**Product**

A robot cell that stacks mixed cartons on pallets, guided by 3D vision. Colleges and automation labs order it from our catalogue to teach warehouse work on full-size equipment.

**What it does**
- Takes cartons from a bin and from a short incoming line with one right-angle corner, and stacks them on two pallets.
- Handles cartons 150 to 400 mm long and wide, 150 to 250 mm high, up to 10 kg. In the bin they may lean by 10°.
- Corrects a poor first grip before stacking.

**Targets**
- Robot payload 20 kg at the tool flange; reach 1.65 m to the wrist.
- Bin at least 800 mm square inside, for 30 kg of cartons, each within the robot's reach.
- Cartons set down within 3 mm.
- Incoming line: at least 0.25 m/s, 800 to 1,050 mm above the floor.
- Cabinet for at least 12 units of 19-inch equipment in one run, 50 kg.
- No robot axis drops when power fails.
- At most 1,200 kg without cartons.

**Site**
- Fenced floor of 5 x 5.5 m under a 3.5 m ceiling. The robot's full sweep and open cabinet doors stay inside. The site supplies the fence and gate.
- 400 V three-phase supply, a floor duct and concrete for anchors. No compressed air.
- Dry indoor air with card dust.

**Must fit**
- Pallets 800 x 600 x 150 mm.
- Tool flange to ISO 9409-1-50-4-M6.
- Equipment to IEC 60297.
- Finger distances at the incoming line to ISO 13857.

**Making**
- 120 cells a year.
- We build machines in small batches, and have no injection moulds or press dies for our own parts.

## Design

## What the cartons ask of the arm

I allow 7 kg for the tool. With a 10 kg carton that makes 17 of the permitted 20 kg.

The highest pick is a 250 mm carton on a belt at 930 mm. The cups then stand at 1,180 and the wrist, 540 mm above them, at 1,720. At the end of the line such a carton lies up to 1,420 mm from the swing axis. This pick sets the height of the arm.

## Choosing the layout

| Choice | Taken | Weighed against it | Why that loses |
|---|---|---|---|
| Robot | six-axis arm, stations round it | four-axis palletizer | keeps its tool level, so it can't follow a 10° lean |
| Arm's footing | 608 mm pedestal | arm on the floor | shoulder at 445: the highest pick is hypot(1,270, 1,275) = 1,800 mm away, and the links span 1,503 |
| Camera | on the tool | fixed over the bin | sees one station only, and stands in the sweep |
| Vacuum | electric pump in the gripper | ejector and hose | needs compressed air |
| Cups | one row of three | a square of four | needs a deeper gripper box; the row's is 69 mm |

On the pedestal the shoulder is at 1,053, and the same pick is hypot(1,270, 667) = 1,435 mm away. Links of 700 and hypot(795, 115) = 803 mm, with the shoulder 150 forward, reach 1,653 mm.

The line is two belts in an L. A table with a 90° V fence gives a badly gripped carton a known corner to be picked from again.

## Torque, axis by axis

Loads rest on estimated masses: lower arm 48 kg, elbow 29, forearm 14, tilt body 4.

| Axis | Need | Drive | Rated |
|---|---|---|---|
| 1 swing | about 90 kg m² at full stretch without a carton; 175°/s in 0.4 s: about 690 N m | 2.5 kW, 128:1 | 970 N m |
| 2 shoulder | 9.81 x (48x0.35 + 29x0.7 + 14x1.15 + 24x1.5) = 875 N m | 2.5 kW, 143:1 | 1,080 |
| 3 elbow | 9.81 x (14x0.45 + 24x0.8) = 250 N m | 1.2 kW, 130:1 | 390 |
| 4 roll | 26 N m | 0.4 kW, 64:1 | 70 |
| 5 bend | 26 N m | 0.4 kW, 70:1 | 51 |
| 6 turn | carton 0.27 kg m² at 20 rad/s²: 5.4 N m | 0.2 kW, 50:1 | 21 |

For axes 4 and 5, tool and carton make 7x0.3 + 10x0.665 = 8.75 kg m about the wrist; at 0.3 g that is 26 N m. Held level they would need 86 N m, more than axis 5's rated 51. Heavy cartons therefore travel plumb. A 10° lean takes only 15 N m.

Each of the arm's motors has a brake that holds without power. The shoulder's holds 12 x 143 = 1,716 N m, the elbow's 4.5 x 130 = 585, the roll axis's 1.5 x 64 = 96, and the bend axis's 1.5 x 70 = 105, all above the loads of 875, 250, 86 and 86 N m.

Play at axis 4 is multiplied at the cups, so a set screw slides its gearhead until the teeth have 0.01 mm of play. At a 60 mm pitch radius, that is 0.09 mm at the cups. The gearhead's own 3 arcmin, a quarter of that at the axis, add 0.12 mm.

## Holding card with three cups

The cups seal on 44 mm. At 0.6 bar on card they hold 3 x 1,520 mm² x 0.06 MPa = 274 N. A 10 kg carton lifted at 2 m/s² needs 118 N, a factor of 2.3. The row is 146 mm long and just fits a 150 mm face.

Across the row the grip is weak: about (274 - 98) x 0.022 = 3.9 N m with a 10 kg carton, an estimate still to be tested. With a factor of 2, a 250 mm high, 10 kg carton may be accelerated at only 1.9 / (10 x 0.125) = 1.5 m/s² that way. The controller turns the row toward the swing axis in fast swings, which helps only against their outward pull. Starting and braking push across the row, so with such a carton it holds them to 1.5 m/s² and the speed to what a test allows, which costs time.

## Cables inside the arm

Loops outside the arm would catch on bin and belts. Reducers 1 to 3 are hollow, and the harness twists inside them: 180° on 200 mm at axis 1, 125° on 100 at axis 2, 128° on 115 at axis 3. The worst is 1,250° a metre; the thin screened pairs bear 1,540. At axis 5 the leads wind on a small drum, and at axis 6 a slip ring carries supply and Ethernet to the tool.

## Belts that keep cartons and spare fingers

A 70 rpm gear motor drives an 88 mm roller through equal sprockets: π x 88 x 70/60 = 323 mm/s. Crowned rollers and a strip under the belt hold it in the middle when cartons push sideways.

A tray 2 mm under each end of the return strand shuts off the roller's nip for 200 mm. Chains run in closed guards.

## Pieces, materials and processes

At 120 a year, sand castings suit the arm's hollow shapes. Laser-cut sheet and sawn stock do most of the rest.

| Pieces | Material | Process | What it asks of the shape |
|---|---|---|---|
| Base, swing frame, lower arm | ductile iron | sand cast, milled | stock on joint faces, cored cable ways |
| Elbow, forearm, wrist | A356 | sand cast, machined | light, since the shoulder lifts them |
| Gears | 16MnCr5 | hobbed, hardened, ground | plain hubs |
| Cable cover, tilt cap, cable drum | ASA | printed | hardly any load |
| Tool flange, wrist shafts | 42CrMo4 | turned | round seats |
| Pedestal | S235 | cut, rolled, welded | three pads machined after welding |
| Conveyor and table frames | 6063 profile | sawn | slot nuts, few holes |
| Bin and rack frames | S235 box section | sawn, welded | square cuts |
| Tray, doors, rack panels | DC01 | laser, folded where needed | open corners |
| Rollers | S235 tube | turned | seats true with the outside |

Motors, reducers, bearings, camera, pump, belts, castors and controller are bought.

I take 7,700 N m of overturning in an emergency stop, an estimate. Eight M16 anchors on a 780 mm circle then pull up to 4 x 7,700 / (8 x 0.78) = 4.9 kN each. Their type and depth are still to be chosen for that in the site's concrete.

## Building and servicing it

1. Weld, machine and anchor the pedestal.
2. Join base, swing reducer and frame; bolt them down on two guide sleeves; add motor 1.
3. Add the shoulder drive, lower arm and elbow, then the forearm in its gear case.
4. Attach the wrist as a finished module, with its harness.
5. Draw in the arm's harness, fit the tool, close the covers on gaskets, fill with oil and grease.
6. Place the stations, and the controller outside the fence; set its limits and calibrate the camera.

The connector panel comes 200 mm off with its leads on. Three plugs and an earth lug under the elbow cover part the wrist's harness from the arm's.

## Check against the brief

- **Payload, reach:** met with heavy loads held plumb; 17 of 20 kg by estimate, and 1,653 mm.
- **Carton range:** missed at the corner, else to be tested. The corner of the line has 115 mm without drive. A 150 mm carton has only 35 mm on the second belt when the first lets go; its middle is still 40 mm short, so it stalls. The second belt pulls sideways, so longer ones can catch on its side guide with the tail that still sticks out. A driven belt curve must take the corner's place, its radius and guards to be worked out.
- **10° lean, second grip:** met in torque and layout; the grip on leaning card is to be tested.
- **Bin size:** met, 890 mm.
- **Bin load:** to be tested; the tray sags about 7 mm under 30 kg.
- **Every carton in the bin:** room met; the grip on a leaning one is to be tested. The camera hood is 316 mm wide and must stay above the rim, or it blocks small cartons in the corners. With the tray at 412 mm it would dip 64 mm below the rim at a 150 mm carton. There it hangs 404 mm over the tray, and the corners of hood and carton lie 221 and 106 mm from the middle. A 10° lean therefore takes 404 x (1 - cos 10°) + (221 - 106) x sin 10° = 26 mm more, and the tray's sag 7. The tray stands at 530 mm, 118 higher, which leaves 21 mm for squeezed cups. The bin is 350 mm deep, and the largest carton takes 344 when it leans. Reach is met on the tray: a small, 250 mm high carton leaning into the far corner puts the wrist hypot(381, 1,475) + 540 x sin 10° = 1,617 mm from the swing axis at most, and at that height the arm reaches 1,628. A small carton that leans into a corner leaves the gripper's box about 15 mm too little room. It is gripped 20 mm off its middle by two cups, with 2 x 1,520 x 0.06 = 182 N against 118, and picked again from the table. Across the row two cups hold only about (182 - 98) x 0.022 = 1.8 N m. With a factor of 2, the controller therefore holds a 250 mm high, 10 kg carton to 0.9 / (10 x 0.125) = 0.7 m/s² on the way there. Its lean into the corner alone takes 98 x 0.125 x sin 10° x cos 45° = 1.5 N m, so whether two cups hold it until it hangs plumb is to be tested too.
- **3 mm placing:** to be tested.
- **Line:** met; 323 mm/s at 930 mm.
- **Cabinet:** run met, with 15 clear units above the upper shelf; the 50 kg are to be tested. A flat nut holds the front door's knob, as on the rear door, and the knob's shank ends 285 - 225 = 60 mm before the uprights. An inner knob would end 3.5 mm before them and meet screw heads in two units, which would leave a run of 10.
- **Power failure:** met by the brakes' ratings.
- **Mass:** about 1,000 kg without the belt curve, an estimate; to be weighed with it.
- **Floor and ceiling:** met; 4.9 x 5.1 m with the full sweep, a 250 mm carton on the cups and the rear door open, 3.36 m high. That leaves only 40 mm on each side of the 5 m, where someone could be crushed. A safety-rated limit in the controller keeps arm and carton 500 mm off the fence (ISO 13854), stopping distance included. The controller itself stands outside, 150 mm from the fence and on longer cables, since its stop button would otherwise lie within the sweep. The catalogue states the 0.7 x 0.75 m of floor that it takes there.
- **Supply, pallets, flange, rack standard, tooling:** met; 400 V three-phase without compressed air, places for two 800 x 600 x 150 mm pallets, four M6 on a 50 mm circle, rack holes 465 mm apart in 44.45 mm units, and no moulds or press dies of our own.
- **Card dust:** gaskets close the arm's covers, except the swing frame's hatch, the wrist's belt cover and the bottom plate, and the pump has an intake filter; how often filter, camera and wrist belt need cleaning is to be found in a trial.
- **Finger distances:** to be measured on the first cell.

Two more weak spots. The rack stands inside the arm's 2.19 m sweep, so the controller also keeps arm and carton out of a safe zone round it. And a full-speed run into the swing stop bends its pin, which is then renewed.

The model below still lacks one change:
- **Needed before release:** belt curve.

design.py (build123d, millimetres) builds the pieces and their assembly, and ends with product, the parts list, where each made piece names the folder of its shop programs. Its other words: bodies: what moves as one, the first standing still; joins: how the copies of a body hold; joints: a tree, each at 0 in the pose drawn; stops: copies that meet at the end of a range; couples: gears, screws, belts and cables; followers: pushed along until they touch; order: each copy with the way it comes from, and how far; show: about six seconds of the product at work; stands: false if it is held, hung or bolted down; mounted: what a wall, door or bench holds; pushed: stays until it is moved on; bends: pressed aside as the other moves; yearly: how many are made in a year; spec: the ratings, loads, sizes and flows of such a product; drives: what moves each axis; tools: tool points with their payload; harnesses: wires and cables with their ends, holds and runs, cut to length. Part 1 of 7:

FILE: design.py
"""Palletizing cell with 3D vision: a six-axis arm of 20 kg and 1.65 m on a drum pedestal, with camera hood and suction
gripper, two belt conveyors, bin, re-gripping table, two pallets, rack and controller."""
import math
from collections import defaultdict
from contextlib import contextmanager
from functools import cache
from typing import NamedTuple

from build123d import *


X, Y, Z, ORIGIN = Vector(1, 0, 0), Vector(0, 1, 0), Vector(0, 0, 1), Vector(0, 0, 0)
CUT, COMMON = Mode.SUBTRACT, Mode.INTERSECT

# ---------------------------------------------------------------- standard sizes
PITCH = {2.5: 0.45, 3: 0.5, 4: 0.7, 5: 0.8, 6: 1, 8: 1.25, 10: 1.5, 12: 1.75, 16: 2}
CLEARANCE = {2.5: 2.9, 3: 3.4, 4: 4.5, 4.8: 5.5, 5: 5.5, 6: 6.6, 8: 9, 10: 11, 12: 13.5, 16: 17.5}
CAP_HEAD = {2.5: (4.5, 2), 3: (5.5, 2.5), 4: (7, 3), 5: (8.5, 4), 6: (10, 5), 8: (13, 6), 10: (16, 8), 12: (18, 10), 16: (24, 14)}  # ISO 4762: across, key
BUTTON_HEAD = {4: (7.6, 2.2, 2.5), 5: (9.5, 2.75, 3), 6: (10.5, 3.3, 4), 8: (14, 4.4, 5)}  # ISO 7380: across, high, key
SCREW_STANDARDS = {"Cap": "ISO4762", "Button": "ISO7380", "Set": "ISO4026", "Jack": "ISO4017", "Tapping": "TAPPING"}
TAPPING_D, TAPPING_PILOT = 4.8, 3.8
COUNTERBORE = {3: 6.5, 4: 8, 5: 10, 6: 11, 8: 15, 10: 18, 12: 20, 16: 32}
DRILL_POINT = 0.3  # length of a 118 degree point, in diameters
STOCK = 3  # on the machined faces of castings, which are drawn without their small inside fillets
LEAD_IN = 0.5
PILOT_PLAY = 0.12  # on the large milled seats of the reducers
BEARING_GRIP = 0.015  # N7 seats for outer rings
GASKET_T, GASKET_GAP = 1, 0.8  # flat rubber under the covers, free and squeezed
TOOTHED_WASHER, SPRING_WASHER, LUG_T = (6.4, 11, 0.7), (6.4, 12, 0.5), 0.8  # under and over an earth lead's lug
EARTH_WASHERS = {6: (12, 1.3), 3: (7, 0.6)}  # captive under an earthing screw's head: across, thick


# ---------------------------------------------------------------- kinds of feature
class Seat(NamedTuple):
    """Round machined recesses: floors at the points, open for reach along out. inner is the hole that is there already."""
    name: str
    points: list
    out: Vector
    d: float
    reach: float
    inner: float = 0
    mouth: float = 0  # a seat that fits has a lead-in this far above its floor


class Land(NamedTuple):
    """A milled flat or pocket, w along across by h, with corners of radius r."""
    name: str
    at: Vector
    out: Vector
    across: Vector
    w: float
    h: float
    reach: float = STOCK + 1
    r: float = 26


class Holes(NamedTuple):
    """Drilled holes that enter at the points, against out."""
    name: str
    points: list
    out: Vector
    d: float
    depth: float
    tap: float = 0
    thread: float = 0
    ream: bool = False


class Bolts(NamedTuple):
    """A set of screws: points on the face where the thread begins, heads grip further along out."""
    m: float
    length: float
    points: list
    out: Vector
    grip: float
    head: str = "Cap"

    def name(self):
        return f"{self.head} screw {'M' * (self.m in PITCH)}{self.m}x{self.length}"

    def heads(self):
        return [Vector(p) + self.out * self.grip for p in self.points]

    def thread(self):
        return math.ceil(self.length - self.grip + 1.5 * PITCH[self.m])

    def tapped(self, name, through=0):
        return tapped(name, self.points, self.out, self.m, through + 2.5 * PITCH[self.m] if through else self.thread())

    def clear(self, name, under=0):
        return Holes(name, [p - self.out * under for p in self.heads()], self.out, CLEARANCE[self.m], self.grip - under + 1)

    def seats(self, name, reach, d=0):
        return Seat(name, self.heads(), self.out, d or COUNTERBORE[self.m], reach)

    def listed(self):
        return [thread(False, self.m, p, Vector(p) - self.out * self.thread()) for p in self.points]


class Round(NamedTuple):
    """A turned shape: (radius, height) corners about an axis through centre."""
    profile: list
    axis: Vector = Z
    centre: Vector = ORIGIN


class Gear(NamedTuple):
    module: float
    teeth: int
    width: float
    bore: float
    key: float = 0
    recess: tuple = ()  # diameter, thickness of the web
    hub: tuple = ()  # diameter and length, behind the teeth
    cup: tuple = ()  # outside, inside and depth, in front of the teeth
    backlash: float = 0.1


class Servo(NamedTuple):
    side: float
    length: float
    pilot: float
    circle: float
    m: float
    flange: float
    shaft: float
    reach: float
    seat: float
    key: float


class Flange(NamedTuple):
    """A bend that begins on the line a to b and goes on to its left. The sketch has x along that line and y from the bend's end."""
    a: tuple
    b: tuple
    angle: float
    sketch: Sketch = None
    flanges: tuple = ()


class Sheet(NamedTuple):
    t: float
    sketch: Sketch
    flanges: tuple = ()
    r: float = 0
    on: Plane = Plane.XY


class Bar(NamedTuple):
    """A length of stock along z from 0: "box", "tube", "angle", "rect", or "slotted" or "grooved" profile."""
    kind: str
    w: float
    h: float
    wall: float
    length: float
    holes: tuple = ()


def tapped(name, points, out, m, depth):
    return Holes(name, points, out, round(m - PITCH[m] + 0.01, 1), depth + 2 * PITCH[m], m, depth)


def thread(male, d, a, b, pitch=0):
    return {"male": male, "d": d, "pitch": pitch or PITCH[d], "from": list(a), "to": list(b)}


def facing(at, out):
    """The plane through at whose normal is out; its x is the next axis round."""
    out = Vector(out)
    return Plane(Vector(at), x_dir=X if abs(out.Z) > 0.99 else Z if abs(out.Y) > 0.01 else Y, z_dir=out)


def spaced(count, first=0):
    return [first + 360 * k / count for k in range(count)]


def polar(radius, angle):
    return radius * math.cos(math.radians(angle)), radius * math.sin(math.radians(angle))


def around(centre, axis, radius, angles):
    return [facing(centre, axis).from_local_coords(polar(radius, a)) for a in angles]


def both(points):
    """An outline that is symmetric about its first axis, from its upper half."""
    return [*points, *((p[0], -p[1], *p[2:]) for p in reversed(points))]


def servo_bolts(servo, length, centre, out):
    return Bolts(servo.m, length, around(centre, out, servo.circle / 2, spaced(4, 45)), out, servo.flange)


def earth_bolts(m, length, points, out):
    """Each clamps one serrated lug and nothing else, on a machined spot that is left bare."""
    return Bolts(m, length, [Vector(p) for p in points], out, LUG_T + EARTH_WASHERS[m][1], "Earth")


def end_bolt(shaft, end):
    """In the centre hole of a shaft along z. Its washer bears on a pinion that stands 1 over the shaft's end."""
    m, length, _, thick = END_WASHERS[shaft]
    return Bolts(m, length, [Z * end], Z, 1 + thick, "Button")


# ---------------------------------------------------------------- the arm's skeleton
# Each link has x forward, y to the left and z up when the lower arm is upright and the forearm level.
BASE_FACE, BASE_HEADING = 608, -90
SHOULDER = Vector(150, 0, 445)
LOWER_ARM = 700
ELBOW_RISE = 115
FOREARM = 795
FLANGE_FACE = 85
POSE = {"swing": 10, "shoulder": 9.5, "elbow": -16.7, "roll": -18.3, "bend": 89, "turn": 0}
RANGE = {"swing": (-180, 180), "shoulder": (-95, 155), "elbow": (-180, 75), "roll": (-400, 400), "bend": (-120, 120), "turn": (-400, 400)}
RATINGS = {"swing": (970, 2400, 175), "shoulder": (1080, 2700, 175), "elbow": (390, 950, 175), "roll": (70, 170, 360), "bend": (51, 127, 360), "turn": (21, 44, 500)}  # N m rated, peak; degrees a second

# ---------------------------------------------------------------- motors and gears
LARGE = Servo(side=120, length=292, pilot=100, circle=140, m=8, flange=14, shaft=24, reach=42, seat=23, key=8)
MEDIUM = Servo(side=80, length=170, pilot=70, circle=90, m=5, flange=8, shaft=14, reach=36, seat=19, key=5)
SMALL = Servo(side=60, length=130, pilot=50, circle=70, m=4, flange=7, shaft=14, reach=30, seat=22, key=5)
SOCKET_SPREAD, SOCKET_HEIGHT = 0.15, 8  # the two sockets lie this share of the side from the middle
KEY_RISE = {3: 1.2, 5: 2, 6: 2.5, 8: 3}  # DIN 6885: how far a key stands over its shaft
END_WASHERS = {24: (8, 16, 32, 3), 14: (5, 10, 20, 2)}  # by shaft, with DIN 332 centre holes: thread, screw length, washer across, thick
SWING_GEAR = Gear(2, 110, 20, 84, recess=(180, 10))
SWING_PINION = Gear(2, 30, 24, LARGE.shaft, key=LARGE.key)
ELBOW_GEAR = Gear(1.5, 72, 16, 52, recess=(84, 8))
ROLL_GEAR = Gear(1.5, 80, 18, 36, hub=(45, 22), cup=(89, 80.04, 3.5), backlash=0.02)
ARM_PINION = Gear(1.5, 20, 20, MEDIUM.shaft, key=MEDIUM.key, backlash=ROLL_GEAR.backlash)
REDUCTION = {"swing": 35, "shoulder": 110, "elbow": 36, "roll": 16, "bend": 50, "turn": 50}
POST_D, POST_LENGTH, CLIP_T, CLIP_GAP = 14, 58, 2, 1.5  # posts and clips that hold the harness
BUNDLES = {"Large": 13, "Small": 10.5, "Wrist": 7}

# ---------------------------------------------------------------- base
BASE_DRUM = [(0, 2), (218, 2), (218, 12), (216, 14), (216, 92), (203, 127), (195, 127), (192, 119), (122, 146), (116, 161), (0, 161)]
BASE_HOLLOW = [(0, -10), (203, -10), (203, 86), (190, 104), (118, 131), (30, 131), (30, 170), (0, 170)]
BASE_FIN, FIN_WIDTH, FINS = [(116, 140), (116, 160), (150, 160), (199, 128), (199, 112)], 20, 24
FEET, FOOT_REACH, FOOT_WIDTH, FOOT_HEIGHT = spaced(3), 285, 116, 34
FOOT_RADII = (228, 262)
FOOT_BOLTS = Bolts(16, 60, [p for r in FOOT_RADII for p in around(ORIGIN, Z, r, FEET)], Z, FOOT_HEIGHT)
GUIDE_SLEEVE, GUIDE_SLEEVE_SUNK = (17, 25, 16), 6  # bore, outside, length: two of them locate the base, round the outer screws of its rear feet
GUIDE_SLEEVES = around(ORIGIN, Z, FOOT_RADII[1], FEET[1:])
BOX_HALF, BOX_SEAM, BOX_BACK = 165, -285, -360
BOX_SECTION = [(-BOX_HALF, 2), (BOX_HALF, 2), (BOX_HALF, 168, 8), (148, 190, 8), (-148, 190, 8), (-BOX_HALF, 168, 8)]
BOX_ROOM, BOX_BOSS = [(-153, 25), (153, 25), (153, 168), (142, 182), (-142, 182), (-153, 168)], (26, 28)
PANEL, PANEL_WINDOW, PANEL_T, PANEL_MIDDLE = (310, 138), (268, 112), 3.42, 91
PANEL_BOLTS = Bolts(6, 90, [(BOX_SEAM, y, z) for y in (-144, 144) for z in (36, 146)], -X, BOX_SEAM - BOX_BACK + PANEL_T)
PANEL_SOCKETS = {"power": (74, 58), "link": (-2, 58), "tool": (-34, 58), "net": (-66, 58), "earth": (-104, 58)}
SOCKET_CODES = {"link": "B-coded, 5 poles", "tool": "A-coded, 8 poles of 2 A", "net": "D-coded, 4 poles"}  # IEC 61076-2-101: no plug fits another's socket
EARTH_NUT = (6, 10, 5.2)
EARTH_STUD = Bolts(6, 20, [PANEL_SOCKETS["earth"]], -Z, PANEL_T + TOOTHED_WASHER[2])
BASE_EARTH = earth_bolts(6, 12, [(-255, y, 44) for y in (112, -112)], -X)
SERVICE_LOOP = 275  # from the tie in the base to each breakout: the panel comes 200 off its seat with all leads on
BOARD_T, BOARD_STANDOFF = 1.6, 10
MEASURING_BOARD, MEASURING_AT = (152, 64), (-54, 112)
CELL_HOLDER_AT, CELL_HOLDER_HOLES = (-10, 20.5), [(-2.75, -6), (-49.25, 6)]  # its plus pin, and from there the holes for the tie round the cell
RELEASE_BOARD, RELEASE_AT = (100, 44), (80, 118)
BOARD_HOLE_INSET = 4.5
RELEASE_BUTTONS = [(13 * (k - 2.5), 9) for k in range(6)]
MEMBRANE = (83, 20, 1)
BOTTOM_T, BOTTOM_SEAT = 1.9, 10
BOTTOM_BOLTS = Bolts(6, 12, around(Z * BOTTOM_SEAT, Z, 186, spaced(6, 30)), -Z, BOTTOM_T, "Button")
DECK_UNDERSIDE = 134
TIE_BAR_AT, TIE_BAR_D = Vector(-209, -15.5, 62), 12  # the harness is strapped to it, in reach from the connector box
# The frame's lug rocks the stop pin until it lies on a flank of its pocket, 2 degrees past 180 each way.
# The pin bears the drive's peak torque; a run-in at full speed bends it, and it is then renewed.
STOP_PIVOT, STOP_SWING, STOP_AXLE = Vector(176, 0, 60), 15, (12, 60)
STOP_PIN_D, STOP_PIN_ENDS, STOP_SLEEVE_D, STOP_SLEEVE_FOOT = 30, (-16, 155), 40, 78
STOP_RING, STOP_RING_AT = (10, 34, 12), -34  # this rubber ring round its tail sets it upright again
STOP_POCKET_TOP, STOP_LUG_FOOT, STOP_LUG_HALF, STOP_LUG_REACH = 129.5, 190, 8, 196
FOOT_POCKET = 209

# ---------------------------------------------------------------- axis 1
SWING_OUTPUT_D, SWING_OUTPUT_FACE = 200, 157
SWING_CASE_D, SWING_CASE_FACE = 226, 202
SWING_GEAR_FACE = 245
SWING_MOTOR = Vector(-SWING_GEAR.module * (SWING_GEAR.teeth + SWING_PINION.teeth) / 2, 0, 286)
SWING_OUTPUT_BOLTS = Bolts(12, 45, around(Z * SWING_OUTPUT_FACE, Z, 82, spaced(9, 20)), -Z, SWING_OUTPUT_FACE - DECK_UNDERSIDE)
SWING_CASE_BOLTS = Bolts(10, 40, around(Z * SWING_CASE_FACE, Z, 129, spaced(12, 22.5)), -Z, 20)  # 8 of iron lies between the nearest and the lower oil way
SWING_GEAR_BOLTS = Bolts(6, 20, around(ORIGIN, Z, 52, spaced(6)), Z, SWING_GEAR.recess[1])
SWING_MOTOR_BOLTS = servo_bolts(LARGE, 25, SWING_MOTOR, Z)
SWING_TUBE_D, SWING_SEAL = 68, (68, 85, 8)
SWING_SEAL_FLOOR = 277
SWING_TUBE_BOLTS = Bolts(5, 16, around(Z * DECK_UNDERSIDE, Z, 43, spaced(3)), -Z, 5)
SWING_FILLER = Vector(-55, -88, 286)  # on top of the gear chamber: the oil stands over the teeth
DRAIN_ANGLE, DRAIN_HEIGHT, DRAIN_D = 127.5, 145.5, 8  # the oil runs down through the reducer's output and out through a fin of the base
DRAIN_WAY = Vector(polar(1, DRAIN_ANGLE))
DRAIN_WELL, SWING_DRAIN = DRAIN_WAY * 88 + Z * SWING_OUTPUT_FACE, DRAIN_WAY * 165 + Z * DRAIN_HEIGHT

# ---------------------------------------------------------------- swing frame and axis 2
FRAME_DRUM = [(0, 168), (148, 168), (148, 180), (147, 182), (147, 265), (120, 283), (0, 283)]
FRAME_SIDE = [(260, 395), (200, 236), (120, 236), (120, 275), (-55, 275), (-55, 400), (66, 535), (150, 535)]
FRAME_FRONT = [(-58, 230), (92, 230), (92, 410), (60, 470), (0, 540), (-40, 540), (-58, 505)]
FRAME_PLAN = [(-60, -60), (265, -60), (265, -8), (195, 62), (120, 96), (-60, 96)]
BARREL_D, BARREL_FACE = 250, -94
SHOULDER_MOTOR = SHOULDER - Y * 4
SHOULDER_PILOT_D, SHOULDER_CASE_D = 180, 224
SHOULDER_OUTPUT_D, SHOULDER_OUTPUT_FACE, SHOULDER_BORE = 186, -160, 64
SHOULDER_CASE_BOLTS = Bolts(10, 100, around(SHOULDER + Y * BARREL_FACE, Y, 103, [a for a in spaced(12, 15) if abs(a - 270) > 20]), Y, 83)
FIRST_STAGE, INPUT_GEAR_D = 1.3, 44
LAYSHAFT_AT = SHOULDER + X * (INPUT_GEAR_D * (1 + FIRST_STAGE) / 2 + 0.1)
SHOULDER_MOTOR_BOLTS = servo_bolts(LARGE, 25, SHOULDER_MOTOR, Y)
SHOULDER_OUTPUT_BOLTS = Bolts(12, 40, around(Y * SHOULDER_OUTPUT_FACE, Y, 78, [s * a for s in (1, -1) for a in (22, 88, 108, 128)]), -Y, 18)
HATCH_AT, HATCH_T, HATCH_GROMMET = Vector(0, 95, 345), 3.04, (8, 24)
HATCH_BOLTS = Bolts(5, 12, around(HATCH_AT, Y, 45, spaced(4, 45)), Y, HATCH_T, "Button")
FRAME_POST = Bolts(6, 70, [(-18, -38, 335)], Y, POST_LENGTH + CLIP_T)
FRAME_EARTH = earth_bolts(6, 12, [(18, -38, 335)], Y)
FRAME_PLUGS = [Vector(-30, -147, 245), Vector(30, -147, 222)]  # oil is sampled here
CALIBRATION_PAD = 574
CALIBRATION_PLUG = Bolts(8, 12, [(122, -50, CALIBRATION_PAD)], Z, 0)  # it keeps the thread for the gauge clean

# ---------------------------------------------------------------- lower arm
ARM_OUTSIDE, ARM_INSIDE, ARM_WALL = -225, -109, 9
ARM_ROWS = [(0, 100, 68, 66), (200, 92, 63, 60), (450, 79, 54, 51), (LOWER_ARM, 69, 45, 44)]  # height; half widths: whole, outer face, inner face
ARM_BOSSES = [(-24, 558), (22, 520), (-50, 395), (50, 395), (-56, 198), (56, 198), (-29, 162), (29, 162)]
ARM_SLOT, ARM_WINDOW = (305, 220, 40), (475, 90, 50)  # height of the middle, length, width
ARM_MARK_PAD, ARM_SPOT = (224, 66, 20), Vector(99, -166, 94)  # a pad on the inner face, with three holes, and a round one on the front
ARM_POSTS = Bolts(6, 70, [(0, ARM_INSIDE - 20, z) for z in (265, 345)], -Y, POST_LENGTH + CLIP_T)
ARM_EARTH = earth_bolts(6, 12, [(0, ARM_INSIDE - 20, 385)], -Y)
OVERRUN = 3  # degrees from the end of a range to the damper
SHOULDER_DAMPER, ELBOW_DAMPER, DAMPER_FLOOR = (40, 40, 22), (40, 24, 16), 4  # long, wide, high; 12 MPa at the drives' peak torque
SHOULDER_DAMPERS = [Bolts(6, 16, [Vector(s * 34, -84, 158)], X * s, DAMPER_FLOOR, "Button") for s in (-1, 1)]

# ---------------------------------------------------------------- elbow, axes 3 and 4
ELBOW_HALF, ELBOW_TOP, ELBOW_BOTTOM, ELBOW_WALL = 98, 238, -86, 7
ELBOW_FRONT, PLATE_FRONT, CASE_FRONT, NOSE_FRONT = 128, 143, 183, 310
ELBOW_SIDE = [(135, ELBOW_TOP + 5), (-114, ELBOW_TOP + 5), (-128, 190), (-133, 60), (-124, -52), (-70, ELBOW_BOTTOM - 5), (135, ELBOW_BOTTOM - 5)]
BULGE_ROOT = [(28, -82), (28, 34), (-2, 66), (-122, 66), (-128, 20), (-121, -50), (-72, -82)]
BULGE_END = [(2, -70), (2, 28), (-22, 56), (-120, 56), (-126, 16), (-118, -46), (-76, -70)]
BULGE_FACE = 168
SEAM_ANGLE = 43
SEAM = Plane((-116, -52, 0), x_dir=(*polar(1, SEAM_ANGLE), 0), z_dir=(*polar(1, SEAM_ANGLE + 90), 0))  # between housing and cover; its y points down
SEAM_SCREWS = {(125, -226): 270, (198, -186): 0, (198, -104): 0, (8, -180): 180, (4, -100): 180, (125, 70): 90}  # and the way to the nearest wall
COVER_BOLTS = Bolts(6, 20, [SEAM.from_local_coords(p) for p in SEAM_SCREWS], SEAM.z_dir, 9)
ELBOW_CASE_FACE, ELBOW_PILOT_D, ELBOW_CASE_D = -112, 130, 160
ELBOW_OUTPUT_D, ELBOW_OUTPUT_FACE, ELBOW_BORE = 116, -152, 44
ELBOW_GEAR_FACE, ELBOW_TUBE_D = -88, 42
ELBOW_SEAL, ELBOW_SEAL_FLOOR = (40, 52, 7), -130  # in the reducer's output; its lip keeps the grease from the cable way
ELBOW_MOTOR = Vector(-ELBOW_GEAR.module * (ELBOW_GEAR.teeth + ARM_PINION.teeth) / 2, -52, 0)
ELBOW_CASE_BOLTS = Bolts(6, 25, around(Y * ELBOW_CASE_FACE, Y, 73, spaced(12, 15)), -Y, 13)
ELBOW_OUTPUT_BOLTS = Bolts(8, 30, around((0, ELBOW_OUTPUT_FACE, LOWER_ARM), Y, 48, [s * a for s in (1, -1) for a in (20, 60, 100, 158)]), -Y, 15)
ELBOW_GEAR_BOLTS = Bolts(4, 16, around(ORIGIN, Z, 32, spaced(6)), Z, ELBOW_GEAR.recess[1])
ELBOW_MOTOR_BOLTS = servo_bolts(MEDIUM, 16, ELBOW_MOTOR, Y)
ELBOW_POST = Bolts(6, 70, [(14, -32, 62)], Y, POST_LENGTH + CLIP_T)
ELBOW_EARTH = earth_bolts(6, 12, [(x, -78, 85) for x in (-85, -52)], Y)
GREASE_PORTS = [Vector(x, -76, ELBOW_BOTTOM) for x in (-40, 40)]  # the nipple below the mesh, and the plug that lets the old grease out
ELBOW_BOSSES = [(-70, 190), (96, 190), (-70, 116)]
STOP_FACE = Plane(Rot(0, 90 - RANGE["elbow"][1], 0) * Pos(90, -117, 80))  # the slanted underside of the stop lug
ELBOW_STOP = [(80, 112), (104, 112), (129, 80), *((p.X, p.Z) for p in (STOP_FACE.origin + STOP_FACE.x_dir * x for x in (22, -28.6)))]
ELBOW_DAMPERS = [Bolts(6, 16, [p], out, DAMPER_FLOOR, "Button") for p, out in ((Vector(80, STOP_FACE.origin.Y, 90), -X), (STOP_FACE.origin, -STOP_FACE.z_dir))]
ROLL_AXIS = Vector(0, 0, ELBOW_RISE)
WRIST_POST = Bolts(6, 70, [ROLL_AXIS + (-20, -55, -14)], Y, POST_LENGTH + CLIP_T)  # its clip lies on axis 4
ROLL_DRIVE = ROLL_AXIS + Vector(ELBOW_FRONT, -45, 60)
GEARHEAD_LENGTH, GEARHEAD_PILOT, GEARHEAD_SHOULDER, GEARHEAD_END = 62, (56, 18), 23, 42
GEARHEAD_FLANGE, GEARHEAD_CLOCK, GEARHEAD_SLIDE = 66, 18, 0.4
GEARHEAD_BOLTS = Bolts(5, 16, around(ROLL_DRIVE, X, 35, spaced(4, GEARHEAD_CLOCK)), -X, 8)
MESH_SCREW = Bolts(8, 20, [ROLL_DRIVE + ((PLATE_FRONT - ELBOW_FRONT) / 2, -GEARHEAD_PILOT[0] / 2 - 20, 0)], -Y, 0, "Set")  # it pushes the gearhead along its slot until the teeth have 0.01 of play
CASE_DOWEL, CASE_DOWELS = (8, 32), [ROLL_AXIS + Y * y for y in (-84, 84)]  # through the motor plate into housing and gear case
PLATE_BOLTS = Bolts(6, 25, [(PLATE_FRONT, y, 50) for y in (-55, 55)], -X, PLATE_FRONT - ELBOW_FRONT)
ROLL_MOTOR_BOLTS = servo_bolts(SMALL, 16, ROLL_DRIVE - X * GEARHEAD_LENGTH, -X)
CASE_BOLTS = Bolts(8, 50, [(ELBOW_FRONT, y, z) for y, z in ((0, 224), (-84, 194), (84, 194), (-84, 80), (84, 80))], X, 35)
CASE_LOW_BOLTS = Bolts(8, 40, [(ELBOW_FRONT, y, z) for y, z in ((-74, -62), (78, -30))], X, 24)
CASE_PLUGS = [Vector(160, -18, -36), Vector(160, 38, -50)]  # oil filler and drain; it is filled with the arm swung over backward
ROLL_BEARING, ROLL_BEARINGS_AT, NOSE_THROAT = (80, 110, 16), (174, 276), 102  # 71916
NOSE_SEAL, PLATE_SEAL = (100, 125, 12), (ROLL_GEAR.hub[0], 60, 8)
SLEEVE_WALL, SLEEVE_WIDTH = 0.28, 13  # a hard sleeve on the aluminium tube, under the nose seal's lip
ROLL_SHIM = (ROLL_BEARING[0] + 0.2, ROLL_GEAR.cup[0], 0.5)  # picked to give the bearings their preload when the gear is tight on the tube's end
TUBE_START = ROLL_BEARINGS_AT[0] - ROLL_SHIM[2] - ROLL_GEAR.cup[2]
ROLL_GEAR_CIRCLE, ROLL_GEAR_SCREWS = 64, spaced(10)  # their friction holds 430 N m
ROLL_GEAR_BOLTS = Bolts(6, 30, around(ROLL_AXIS + X * TUBE_START, X, ROLL_GEAR_CIRCLE / 2, ROLL_GEAR_SCREWS), -X, ROLL_GEAR.width)

# ---------------------------------------------------------------- forearm and wrist, axes 5 and 6
WRIST_BACK, WRIST_D, WRIST_SPIGOT = -155, 140, 100
TUBE_END = FOREARM + WRIST_BACK
WRIST_BOLT_RADIUS, WRIST_BOLT_ANGLES = 60, (50, 90, 130, 230, 270, 310)
TUBE_BOLTS = Bolts(8, 30, around(ROLL_AXIS + X * TUBE_END, X, WRIST_BOLT_RADIUS, WRIST_BOLT_ANGLES), -X, 15)
FORK_BOLTS = TUBE_BOLTS._replace(points=around(X * WRIST_BACK, X, WRIST_BOLT_RADIUS, WRIST_BOLT_ANGLES))
FORK_GAP, FORK_RIGHT, FORK_LEFT = 43, -68, 60
CROSS_SHAFT_AT, BEVEL_FACE, BEND_MOTOR_FACE = -95, -128, -146
BEVEL_BOLTS = Bolts(5, 30, around(X * BEVEL_FACE, X, 39, (250, 290)), -X, BEVEL_FACE - BEND_MOTOR_FACE)
BEND_MOTOR_BOLTS = servo_bolts(SMALL, 16, X * BEND_MOTOR_FACE, -X)
BEND_CASE_FACE, BEND_OUTPUT_FACE, BEND_OUTPUT_D = -53, -36, 76
BEND_CASE_END, BEND_CASE_D = -70, 88
SEAL_CAP_D, SEAL_CAP_RIM, SEAL_CAP_FACE, BEND_SEAL = 93, -65, -74, (16, 24, 3)  # the cap shuts the reducer's grease off from the belt, and centres the side cover
BEND_CASE_BOLTS = Bolts(4, 16, around(Y * BEND_CASE_FACE, Y, 50.5, spaced(8)), -Y, 7)
BEND_OUTPUT_BOLTS = Bolts(5, 25, around(Y * BEND_OUTPUT_FACE, Y, 29, (-28, 0, 28, 152, 180, 208)), -Y, 16.5)
BELT_PITCH, PULLEY_TEETH, BELT_FACE, BELT_WIDTH = 3, (30, 42), SEAL_CAP_FACE - 1, 9  # HTD 3M
PULLEY_BORES, PULLEY_WIDTH, PULLEY_ROOM = (10, 12), BELT_WIDTH + 2, 1.5
WAVE_BEARINGS_AT = (BEND_OUTPUT_FACE - 3, BELT_FACE - PULLEY_WIDTH - 0.5)  # in the reducer's output and in the side cover
TENSIONER_AT, TENSIONER_D, TENSIONER_HUB, TENSIONER_THROW = Vector(-66, FORK_RIGHT, 18.4), 18, 13, 1.5  # here the belt's path is 300 long
TENSIONER_BOLT, TENSIONER_FOOT = Bolts(4, 20, [TENSIONER_AT - X * TENSIONER_THROW], -Y, 13), FORK_RIGHT - BELT_FACE + 0.4
SIDE_COVER_FACE, SIDE_COVER_BACK, SIDE_COVER_NOSE = -95, -82, (-117, 22)  # the lower nose covers the small pulley
SIDE_COVER_BOLTS = Bolts(4, 35, [*around(Y * FORK_RIGHT, Y, 63, (-18, 25, 68, 112, 155, 198)), *((SIDE_COVER_BACK + 9, FORK_RIGHT, z) for z in (-48, 0, 48))], -Y, 23.5)
CABLE_COVER_D = 84
CABLE_COVER_BOLTS = Bolts(4, 12, [(x, FORK_LEFT, s * z) for x, z in ((20, 30), (-85, 20)) for s in (1, -1)], Y, 4)
BUSH_BORE, BUSH_LENGTH, BUSH_AT = 6, 6, 50
LOOP_ROOM, LOOP_DRUM = 60, 20  # the harness crosses axis 5 untwisted, as a flat loop that winds on and off a drum
LOOP_EYE = Vector(0, FORK_LEFT + 9, -(LOOP_DRUM + BUSH_BORE) / 2)
WIRE_HOLE_AT = -114
FORK_EARTH = earth_bolts(3, 8, [(-84, FORK_LEFT, 8)], Y)
TILT_D, TILT_HALF, TILT_FRONT, TILT_BACK = 124, 41, 43, -36
TILT_EARTH = earth_bolts(3, 8, [(TILT_BACK, 29.5, -23.5)], -X)
TILT_ROOM_D, TILT_CAP_ROOM = 66, (68, 56)
TRUNNION_BEARING, SMALL_BEARING = (25, 37, 7), (10, 19, 5)  # 6805 and 6800
TRUNNION_BEARING_AT, CROSS_BEARING_AT = 46, -62
TRUNNION_FLOAT = 1  # the reducer alone locates the tilt body: the outer ring of the 6805 slides in a G7 seat, this far from its floor
SMALL_JOURNAL, BONDED_JOURNAL, PULLEY_SEAT, ROTOR_END, ROTOR_FLAT, TRUNNION_SEATS = 10.01, 9.97, 9.97, 7.97, 0.5, (22.06, 25.01)
WIRE_TUBE_D, WIRE_TUBE_BORE, WIRE_TUBE_AT, ROTOR_BORE, ROTOR_BACK = 5, 4.4, -48.5, 5.7, -46  # the tube stands still, and so do the wires in it
SLIP_RING_D, SLIP_RING_AT, SLIP_RING_LENGTH = 12.4, 58, 20  # it takes the tool's supply and data across axis 6
TONGUE_T, TONGUE_LENGTH, TONGUE_TOP = 2.66, 233, 33.2
STATOR, STATOR_AT = (28, 50, 30), -4
TONGUE_BOLTS = Bolts(5, 30, around(X * BEVEL_FACE, X, 39, (70, 110)), -X, BEVEL_BOLTS.grip + TONGUE_T)
BEARING_PLATE_AT, BRAKE_AT, RESOLVER_AT, WAVE_WASHER_T = -8, -15, -33, 0.7
BRAKE_DISC_T, RESOLVER_D, RESOLVER_BACK = 6, 33, -47
# One bore centres bearing plate and brake, a spigot the resolver in the brake, and the resolver the wire tube's holder. At worst the brake is 0.03 off
# the rotor in a gap of 0.1, the resolver 0.04 in 0.2, and the tube 0.11 in 0.35.
RESOLVER_SPIGOT, SPIGOT_PLAY = (30, 2), 0.02
ROTOR_SPACER = (8.05, 11, BRAKE_AT - BRAKE_DISC_T - RESOLVER_AT)  # it keeps the resolver's rotor 1 off the brake
BRAKE_BOLTS = Bolts(4, 16, around(X * BEARING_PLATE_AT, X, 29, spaced(3, 60)), -X, 10)
RESOLVER_BOLTS = Bolts(2.5, 6, around(X * RESOLVER_AT, X, 20, (90, 270)), -X, 2)
TILT_CAP_BOLTS = Bolts(4, 12, [(TILT_BACK, y, z) for y in (-30, 30) for z in (-36, 36)], -X, 5)
TURN_CASE_BOLTS = Bolts(4, 25, around(X * TILT_FRONT, X, 35.5, spaced(6, 30)), X, 17)
TURN_OUTPUT_FACE, TURN_OUTPUT_D = 69, 40
FLANGE_BOLTS = Bolts(4, 12, around(X * TURN_OUTPUT_FACE, X, 11.5, spaced(6)), X, 5)
FLANGE_D, FLANGE_RECESS, FLANGE_CIRCLE = 63, 31.5, 50  # ISO 9409-1-50-4-M6
TOOL_BOLTS = Bolts(6, 20, around(X * FLANGE_FACE, X, FLANGE_CIRCLE / 2, spaced(4, 45)), X, 11)
TOOL_DOWEL = around(X * FLANGE_FACE, X, FLANGE_CIRCLE / 2, [90])

# ---------------------------------------------------------------- tool head: x runs out of the flange, z forward
HOOD_TOP, HOOD_T, HOOD_HALF, HOOD_BACK, HOOD_FRONT = 147, 1.9, 158, -44, 155
HOOD_SKIRT, HOOD_CHEEK, HOOD_SEAM = 102, 139, 58
CARRIER_T, CARRIER_HALF = 15.88, 30
CARRIER_UNDER = HOOD_TOP + HOOD_T + CARRIER_T
CAMERA, CAMERA_MIDDLE = (72, 270, 130), 85
CAMERA_BOLTS = Bolts(5, 25, [(CARRIER_UNDER, y, z) for y in (-46, 46) for z in (100, 116, 132)], -X, HOOD_T + CARRIER_T, "Button")
NECK_D, STEM_D = 32, 25.4
STEM_BORE, STEM_SOCKET, STEM_PORT = 19.05, 36, 72  # one steel tube runs from its socket in the adapter through carrier and lid
STEM_HEAD, STEM_FOOT, STEM_PLAY = 26, 24.5, 0.05  # its turned, bare seats: the carrier passes 0.5 over the painted shank to the upper one
STEM_DOG = (5.5, 4)  # ISO 4028: two of these points enter the stem in the carrier, and two in the lid
STEM_BUSHES = {"Adapter bush": (3.6, 19, 8), "Port bush": (2.8, 12, 5), "Stem bush": (2.6, 19, 8)}  # bore, outside, length: they grip the sleeved leads
CAMERA_TIE, TIE_MOUNT = Vector(CARRIER_UNDER + 58, 50, CAMERA_MIDDLE - CAMERA[2] / 2), (19, 5)
GRIPPER_TOP, GRIPPER_BOTTOM, GRIPPER_HALF, GRIPPER_DEPTH = 408, 512, 68, 66
LID_T, MANIFOLD_T, END_T, SKIN_T = 16, 21, 3.04, 1.52
GRIPPER_ROWS = (GRIPPER_TOP + 6, GRIPPER_BOTTOM - 6)
END_BOLTS = [Bolts(4, 10, [(x, s * GRIPPER_HALF, z) for x in GRIPPER_ROWS for z in (-16, 0, 16)], Y * s, END_T, "Button") for s in (1, -1)]
SKIN_BOLTS = [Bolts(4, 10, [(x, s * y, s * GRIPPER_DEPTH / 2) for x, y in zip(GRIPPER_ROWS, (-26, 26))], Z * s, SKIN_T, "Button") for s in (1, -1)]
CARRIER_DOGS, LID_DOGS = ([Bolts(8, 20, [X * x + out * (STEM_D / 2 + 16.6)], out, 0, "Dog") for out in (way, -way)] for x, way in ((CARRIER_UNDER - CARRIER_T / 2, Y), (GRIPPER_TOP + LID_T / 2, Z)))
CUPS, CUP_D, CUP_LIP, CUP_HEIGHT = (-50, 0, 50), 46, 1, 28
PUMP_AT, PUMP, PUMP_MIDDLE, PUMP_PORT = Vector(GRIPPER_BOTTOM - MANIFOLD_T, -25, 0), (100, 60, 56), -14, 6
PUMP_RING, PUMP_RING_SEAT = (8, 1.5), (11.5, 1.15)  # squeezed 23%
PUMP_BOLTS = Bolts(4, 25, [(PUMP_AT.X, s * PUMP_AT.Y, z) for s in (1, -1) for z in (-14, 14)], X, MANIFOLD_T, "Button")

# ---------------------------------------------------------------- pedestal
DRUM_D, DRUM_WALL = 660, 9.53
FLOOR_PLATE_D, FLOOR_PLATE_T, TOP_PLATE_D, TOP_PLATE_T = 850, 19.05, 668, 25.4
PAD, PAD_MIDDLE = (100, 104, 22), 258
TOP_PLATE_AT = BASE_FACE - PAD[2] - TOP_PLATE_T
ANCHOR_RADIUS, ANCHORS, GUSSETS = 390, spaced(8, 22.5), spaced(8)

# ---------------------------------------------------------------- slotted profile and its fittings
SLOT, SLOT_LIP, SLOT_ROOM, SLOT_DEPTH, CORE_HOLE = 8.2, 4.3, 20, 13, 6.8
BRACKET, BRACKET_WALL, BRACKET_HOLE = 40, 5, 22

# ---------------------------------------------------------------- conveyors: x runs from the driven roller, the drive is on -y
CONVEYORS = {"Long": (1390, (-1372, 635), -90, (300, 1145)), "Short": (1070, (-1693, -1115), 0, (3, 1067))}  # length, place, heading, legs
SERIES, BEAM_HEIGHT, BEAM_MIDDLE, BEAM_START = 40, 80, 275, 36
ROLLER_AXIS, ROLLER_D, ROLLER_LENGTH = 883, 88, 504
ROLLER_STOCK, ROLLER_SEAT = Bar("tube", 88.9, 88.9, 6.35, ROLLER_LENGTH), (80.5, 24)  # the seats for its ends are bored true with the outside
CROWN, CROWN_LENGTH = 1, 120  # both ends taper by this much, which keeps the belt in the middle
TRACKING_STRIP, TRACKING_GROOVE = (6, 3), (8, 3.5)  # wide, deep: a K6 strip under the belt takes side loads, in the rollers' grooves and between the bed's halves
BEAM_INSIDE, BEAM_OUTSIDE = BEAM_MIDDLE - SERIES / 2, BEAM_MIDDLE + SERIES / 2
BEAM_TOP, BEAM_UNDER = ROLLER_AXIS + BEAM_HEIGHT / 2, ROLLER_AXIS - BEAM_HEIGHT / 2
BAND_WIDTH, BAND_T, BED_T, GUIDE_T = 490, 2.5, 3.04, 2.66
BLOCK_LENGTH, BLOCK_RADIUS, BLOCK_T, BLOCK_SCREWS = 195, BEAM_HEIGHT / 2, 12.7, [(172, -20), (172, 20)]
BLOCK_HEEL, BLOCK_RIB = 23, (160, 8, 3)  # the face that the jack screw pushes; end, width and height of the rib that runs in the beam's slot
JACK_SCREW, JACK_HEAD = (8, 30), (13, 5.3)  # it tightens and tracks the belt
ROLLER_BEARING = (20, 42, 12)  # 6004
CASTOR_HEIGHT, RAIL_HEIGHT, CROSS_MEMBER_INSET = 85, 645, 250
CHAIN_PITCH, CHAIN_LINKS, SPROCKET_TEETH, SPROCKET_D, CHAIN_MIDDLE = 12.7, 94, 15, 61, -326  # 08B
CHAIN_SPAN, CHAIN_DROP = (CHAIN_LINKS - SPROCKET_TEETH) * CHAIN_PITCH / 2, 131
CHAIN_SLOPE = math.degrees(math.asin(CHAIN_DROP / CHAIN_SPAN))
GEARMOTOR_AT, GEARMOTOR_SCREWS = (polar(CHAIN_SPAN, CHAIN_SLOPE)[0], ROLLER_AXIS - CHAIN_DROP), 37  # its plate slides along the beam to tighten the chain
SPROCKET_BORE, SPROCKET_SCREW = 18, Bolts(6, 10, [(0, 19, -10)], Y, 0, "Set")
GUARD_RADIUS, GUARD_DEPTH, GUARD_T, GUARD_EAR_T = 46, 30, 1.52, 4.76
GUARD_BACK = -(BEAM_OUTSIDE + BLOCK_T + GUARD_T + GUARD_EAR_T)
GUARD_EARS = [(135, 908), (429, 829)]
MOTOR_PLATE_SCREWS = [(GEARMOTOR_AT[0] + x, ROLLER_AXIS - 20) for x in (-25, 30)]
SHIELD_SCREWS = [(GEARMOTOR_AT[0] + x, 745) for x in (65, 192)]
STRIP, STRIP_WALL, GROOVE = 25.4, 3.175, (6, 4)
STRIPS = {"Edge strip": (190, (65, 125), STRIP_WALL), "Long edge bar": (920, (60, 460, 860), STRIP), "Short edge bar": (230, (40, 190), 22.225)}  # length, screws, thickness under them
EDGE_PIECES = {"Long": [(name, x, side) for side in (-1, 1) for name, x in (("Edge strip", 30), ("Long edge bar", 235), ("Edge strip", 1170))],
               "Short": [("Edge strip", 0, -1), ("Short edge bar", 195, -1), ("Edge strip", 550, -1), ("Edge strip", 740, 1)]}
GUIDES, GUIDE_HEIGHT = {"Long side guide": (-35, 1085, -1), "Short side guide": (580, 1090, 1)}, 122
FLOOR_BRACKET_T, FLOOR_BRACKET_SCREWS = 4.76, (135,)
TRANSFER, TRANSFER_SCREWS = (72, 570, 82), (285, 510)
TRANSFER_STEP, TRANSFER_SLOPE = 1, 1.5  # a carton steps down onto the plate and down again onto the short belt
EYE, EYES = (14, 34, 22), {"Long": 1162.5, "Short": 1020}  # in a gap of the edge bars and behind the side guide
NIP_GUARD_LENGTH, NIP_GUARD_T, NIP_GAP, NIP_GUARD_SCREWS = 200, 1.9, 2, (80, 170)

# ---------------------------------------------------------------- bin
BIN_AT, BIN_SIDE, BIN_HEIGHT, BIN_FLOOR = (0, -1094), 1010, 880, 530  # so high that the camera hood stays above the rim
BIN_POST, BIN_RAIL, BIN_SILL, BIN_SILL_AT, TUBE_WALL = (88.9, 44.45), 44.45, 63.5, 352, 2
BIN_FOOT, BIN_FOOT_T, CAP_T = (180, 130), 9.53, 3.04
BIN_SPAN = (BIN_SIDE - 2 * BIN_POST[0], BIN_SIDE - 2 * BIN_POST[1])
BIN_RAIL_AT = BIN_HEIGHT - BIN_RAIL / 2
PANE_T, PANE_WIDTH, PANE_SCREWS = 5, 906, (-330, 330)
TRAY_SIDE, TRAY_T, BEARERS = 890, 1.9, (-250, 250)

# ---------------------------------------------------------------- table
TABLE_AT, TABLE_SIDE, TABLE_HEIGHT, TABLE_T = (857, -1115), 505, 943, 19.05
TABLE_SERIES, TABLE_LEGS, TABLE_CASTOR = 50, 205, 105
TABLE_LEG_TOP = TABLE_HEIGHT - TABLE_T - TABLE_SERIES
TABLE_RAILS = (492, TABLE_LEG_TOP - TABLE_SERIES / 2)
TABLE_BOLTS = Bolts(8, 90, [(x * TABLE_LEGS, y * TABLE_LEGS, TABLE_LEG_TOP) for x in (-1, 1) for y in (-1, 1)], Z, TABLE_T + TABLE_SERIES, "Button")
FENCE, FENCE_APEX, FENCE_SCREWS = (250, 12.7, 15.875), -165, (40, 210)

# ---------------------------------------------------------------- rack: about the middle of its footprint, the door on -y
RACK_AT, RACK_WIDTH, RACK_DEPTH, RACK_HEIGHT = (660, 1715), 600, 570, 1283
RACK_TUBE, RACK_T = 38.1, 1.52
RACK_TOP = RACK_HEIGHT - RACK_T
RACK_SPAN = (RACK_WIDTH - 2 * RACK_TUBE, RACK_DEPTH - 2 * RACK_TUBE)
RACK_RAIL = 76.2
RACK_RAILS_AT = (RACK_RAIL / 2, RACK_TOP - RACK_RAIL / 2)
RACK_SCREWS = (-210, 210)
FANS, FAN_SIDE, FAN_SCREWS = [(x, y) for x in (-101, 101) for y in (-101, 101)], 120, 52.5
UNIT, UNITS, RACK_HOLES, RACK_OPENING = 44.45, 24, 465, 451  # IEC 60297
UPRIGHT_AT, UPRIGHT_FOOT, STRUTS_AT, SHELVES_AT = 225, 105, (230, 640, 1050), (4, 8)
DOOR, DOOR_FOOT, DOOR_DEPTH, DOOR_BORDER, DOOR_OPEN = (596, 1205), 36, 20, 68, 74
DOOR_SWING = 80  # the hinges turn past 180, but a pallet stands in the way of the front door; the rear one needs no more
DOOR_MAGNET, DOOR_MAGNET_AT = (20, 20), (590, 790)
HINGES_AT, HINGE_D, KNOB_AT = (136, 620, 1102), 16, (532, 690)

# ---------------------------------------------------------------- controller, pallets and cartons
CONTROLLER_AT, CONTROLLER = (2650, 1367), (700, 575, 860)  # outside the fence, which stands at x = 2500
PALLET, PALLETS = (600, 800, 150), [((797, 7), 0), ((8, 810), 90)]
CARTONS = {"Red": (155, 195, 190), "Yellow": (150, 200, 150), "Green": (150, 320, 150), "Magenta": (250, 320, 155),
           "Purple": (150, 350, 200), "Orange": (250, 400, 150), "Blue": (155, 400, 150)}
CARTON_COLOURS = {"Red": "#e83434", "Yellow": "#f0f000", "Green": "#6fdc7c", "Magenta": "#f5008c", "Purple": "#5c0048", "Orange": "#e88c00", "Blue": "#1484b0"}
TOP_CARTON = (201, -955)  # the one in the bin that is picked next
PALLET_LOAD = {"Red": (224, -270), "Yellow": (222, -42), "Green": (224, 228), "Magenta": (2, 228), "Purple": (-212, 208), "Orange": (12, -182), "Blue": (-212, -186)}


# ================================================================ sketches and features
def plan(z):
    return Plane.XY.offset(z)


def side(y):
    """Sketch in x and z; it is extruded toward -y."""
    return Plane.XZ.offset(-y)


def front(x):
    """Sketch in y and z; it is extruded toward +x."""
    return Plane.YZ.offset(x)


def outline(points, r=0):
    """A polygon; a third number, or r, rounds a corner."""
    if sum(a[0] * b[1] - b[0] * a[1] for a, b in zip(points, [*points[1:], points[0]])) < 0:
        points = points[::-1]
    with BuildSketch() as sketch:
        Polygon(*[p[:2] for p in points], align=None)
        for p in points:
            if radius := p[2] if len(p) > 2 else r:
                fillet(sketch.vertices().sort_by_distance((*p[:2], 0))[0], radius)
    return sketch.sketch


def oblong(x0, x1, y0, y1, r=0):
    return outline([(x0, y0), (x1, y0), (x1, y1), (x0, y1)], r)


def centred(w, h, r=0, at=(0, 0)):
    return oblong(at[0] - w / 2, at[0] + w / 2, at[1] - h / 2, at[1] + h / 2, r)


def discs(d, points=((0, 0),)):
    with BuildSketch() as sketch:
        with Locations(*[tuple(p)[:2] for p in points]):
            Circle(d / 2)
    return sketch.sketch


def slots(length, width, points, angle=0):
    with BuildSketch() as sketch:
        with Locations(*points):
            SlotOverall(length, width, rotation=angle)
    return sketch.sketch


def windows(w, h, points):
    with BuildSketch() as sketch:
        with Locations(*points):
            Rectangle(w, h)
    return sketch.sketch


def hexagon(across):
    with BuildSketch() as sketch:
        RegularPolygon(across / 2, 6, major_radius=False)
    return sketch.sketch


def octagon(across, corner, r=0):
    h = across / 2
    return outline(both([(h, h - corner), (h - corner, h), (corner - h, h), (-h, h - corner)]), r)


def seen(plane, points):
    """Points of a piece as they lie in a sketch on that plane."""
    return [tuple(plane.to_local_coords(Vector(p)))[:2] for p in points]

def bolt_holes(plane, bolts):
    return discs(CLEARANCE[bolts.m], seen(plane, bolts.points))


def pad(plane, sketch, amount, mode=Mode.ADD):
    extrude(plane * sketch, amount, dir=plane.z_dir, mode=mode)


def block(x0, x1, y0, y1, z0, z1, r=0, mode=Mode.ADD):
    pad(plan(z0), oblong(x0, x1, y0, y1, r), z1 - z0, mode)


def rod(at, way, d, length, mode=Mode.ADD):
    pad(facing(at, way), discs(d), length, mode)


def turn(shape, mode=Mode.ADD):
    plane = facing(shape.centre, shape.axis)
    revolve(Plane(plane.origin, x_dir=plane.x_dir, z_dir=-plane.y_dir) * outline(shape.profile), Axis(plane.origin, plane.z_dir), mode=mode)


def stepped(outside, inside=(), lead=LEAD_IN):
    """The profile of a shaft or bush from (diameter, from, to) lengths, with a lead-in on each outer corner."""
    corners = [(d / 2, z) for d, *ends in outside for z in ends]
    corners += [(d / 2, z) for d, *ends in inside or [(0, outside[0][1], outside[-1][2])] for z in ends][::-1]
    profile = []
    for before, here, after in zip([corners[-1], *corners], corners, [*corners[1:], corners[0]]):
        a, b = Vector(before) - Vector(here), Vector(after) - Vector(here)
        if lead and here[0] > 3 * bool(inside) and b.cross(a).Z > 0 and min(a.length, b.length) > 2 * lead:
            profile += [(here[0] + v.X * lead, here[1] + v.Y * lead) for v in (a.normalized(), b.normalized())]
        else:
            profile.append(here)
    return profile


def machine(cuts):
    """Takes seats, lands and holes out of the part that is being built."""
    for cut in cuts:
        if isinstance(cut, Land):
            pad(Plane(cut.at, x_dir=cut.across, z_dir=cut.out), centred(cut.w, cut.h, cut.r), cut.reach, CUT)
            continue
        r = cut.d / 2
        if isinstance(cut, Seat):
            mouth = [(r, cut.mouth - LEAD_IN), (r + 2 * LEAD_IN, cut.mouth + LEAD_IN), (r, cut.mouth + LEAD_IN)] if cut.mouth else []
            profile = [(0, 0), (r, 0), *mouth, (r, cut.reach), (0, cut.reach)]
        else:
            mouth = [(r, -cut.thread), (cut.tap / 2, -cut.thread), (cut.tap / 2, 1)] if cut.tap else [(r, 1)]
            profile = [(0, -cut.depth - DRILL_POINT * cut.d), (r, -cut.depth), *mouth, (0, 1)]
        tool = Solid.revolve((Plane.XZ * outline(profile)).face(), 360, Axis.Z)
        add([facing(p, cut.out).location * tool for p in cut.points], mode=CUT)


def fold(sheet):
    """Adds a sheet with its bends and flanges to the part that is being built."""
    def leaf(place, sketch, flanges):
        if sketch:
            pad(Plane(place), sketch, sheet.t)
        for flange in flanges:
            edge = Vector(flange.b) - Vector(flange.a)
            root = place * Pos(*flange.a) * Rot(0, 0, math.degrees(math.atan2(edge.Y, edge.X)))
            centre = Pos(0, 0, sheet.t + sheet.r if flange.angle > 0 else -sheet.r)
            hinge = Plane(root * centre)
            revolve(root * (Plane.XZ * oblong(0, edge.length, 0, sheet.t)), Axis(hinge.origin, hinge.x_dir * math.copysign(1, flange.angle)), abs(flange.angle))
            leaf(root * centre * Rot(flange.angle, 0, 0) * centre.inverse(), flange.sketch, flange.flanges)
    leaf(sheet.on.location, sheet.sketch, sheet.flanges)


def rim(x0, x1, y0, y1, angle, height, relief=2):
    """Four plain flanges round an oblong."""
    corners = [Vector(x0, y1), Vector(x1, y1), Vector(x1, y0), Vector(x0, y0)]
    edges = [(a + (b - a).normalized() * relief, b - (b - a).normalized() * relief) for a, b in zip(corners, [*corners[1:], corners[0]])]
    return [Flange((a.X, a.Y), (b.X, b.Y), angle, oblong(0, (b - a).length, 0, height)) for a, b in edges]


def gasket(face, sketch):
    """On a face; it is drawn at its free thickness, into the two pieces that squeeze it."""
    return Sheet(GASKET_T, sketch, on=face.offset((GASKET_GAP - GASKET_T) / 2))


def sheet_part(sheet, cuts=()):
    with BuildPart() as part:
        fold(sheet)
        machine(cuts)
    return part.part


def turned_part(shape, cuts=()):
    with BuildPart() as part:
        turn(shape)
        machine(cuts)
    return part.part


def cast_part(skin, room, cuts):
    with BuildPart() as part:
        add(skin)
        if room:
            add(room, mode=CUT)
        machine(cuts)
    return part.part


def ring_part(bore, outside, width):
    return turned_part(Round(stepped([(outside, 0, width)], [(bore, 0, width)], 0)))


def slotted_section(w, h):
    """Outline and voids of a profile with 8 mm slots: one square cell, or two."""
    cells, half = ([0] if w == h else [-w / 2, w / 2]), w / 2
    notch = [(-SLOT / 2, 0), (-SLOT / 2, SLOT_LIP), (-SLOT_ROOM / 2, SLOT_LIP), (-SLOT_ROOM / 2, 7), (-SLOT / 2, SLOT_DEPTH)]
    notch += [(-u, v) for u, v in reversed(notch)]
    edge = [*((u, v - h / 2) for u, v in notch), (half - 2, -h / 2), (half, 2 - h / 2), *((half - v, c + u) for c in cells for u, v in notch), (half, h / 2 - 2), (half - 2, h / 2)]
    voids = [[(x, c + y) for x, y in (polar(CORE_HOLE / 2, a) for a in spaced(12))] for c in cells]
    void = half - SLOT_ROOM / 2 - 2.2
    voids += [[(sx * (half - u), sy * (h / 2 - v)) for u, v in ((2.5, 2.5), (void, 2.5), (void, void), (2.5, void))] for sx in (1, -1) for sy in (1, -1)]
    if len(cells) > 1:
        voids.append(both([(half - 2.5, 7.5), (11, 7.5), (5.5, 13), (-5.5, 13), (-11, 7.5), (2.5 - half, 7.5)]))
    return edge + [(-x, -y) for x, y in edge], voids


def grooved_section(w, h):
    """Outline and bore of a small profile with a groove in each face."""
    notch = [(-GROOVE[0] / 2, 0), (-GROOVE[0] / 2, GROOVE[1]), (GROOVE[0] / 2, GROOVE[1]), (GROOVE[0] / 2, 0)]
    edge = [*((u, v - h / 2) for u, v in notch), (w / 2, -h / 2), *((w / 2 - v, u) for u, v in notch), (w / 2, h / 2)]
    return edge + [(-x, -y) for x, y in edge], [[polar(2.5, a) for a in spaced(12)]]


SECTIONS = {"slotted": slotted_section, "grooved": grooved_section}
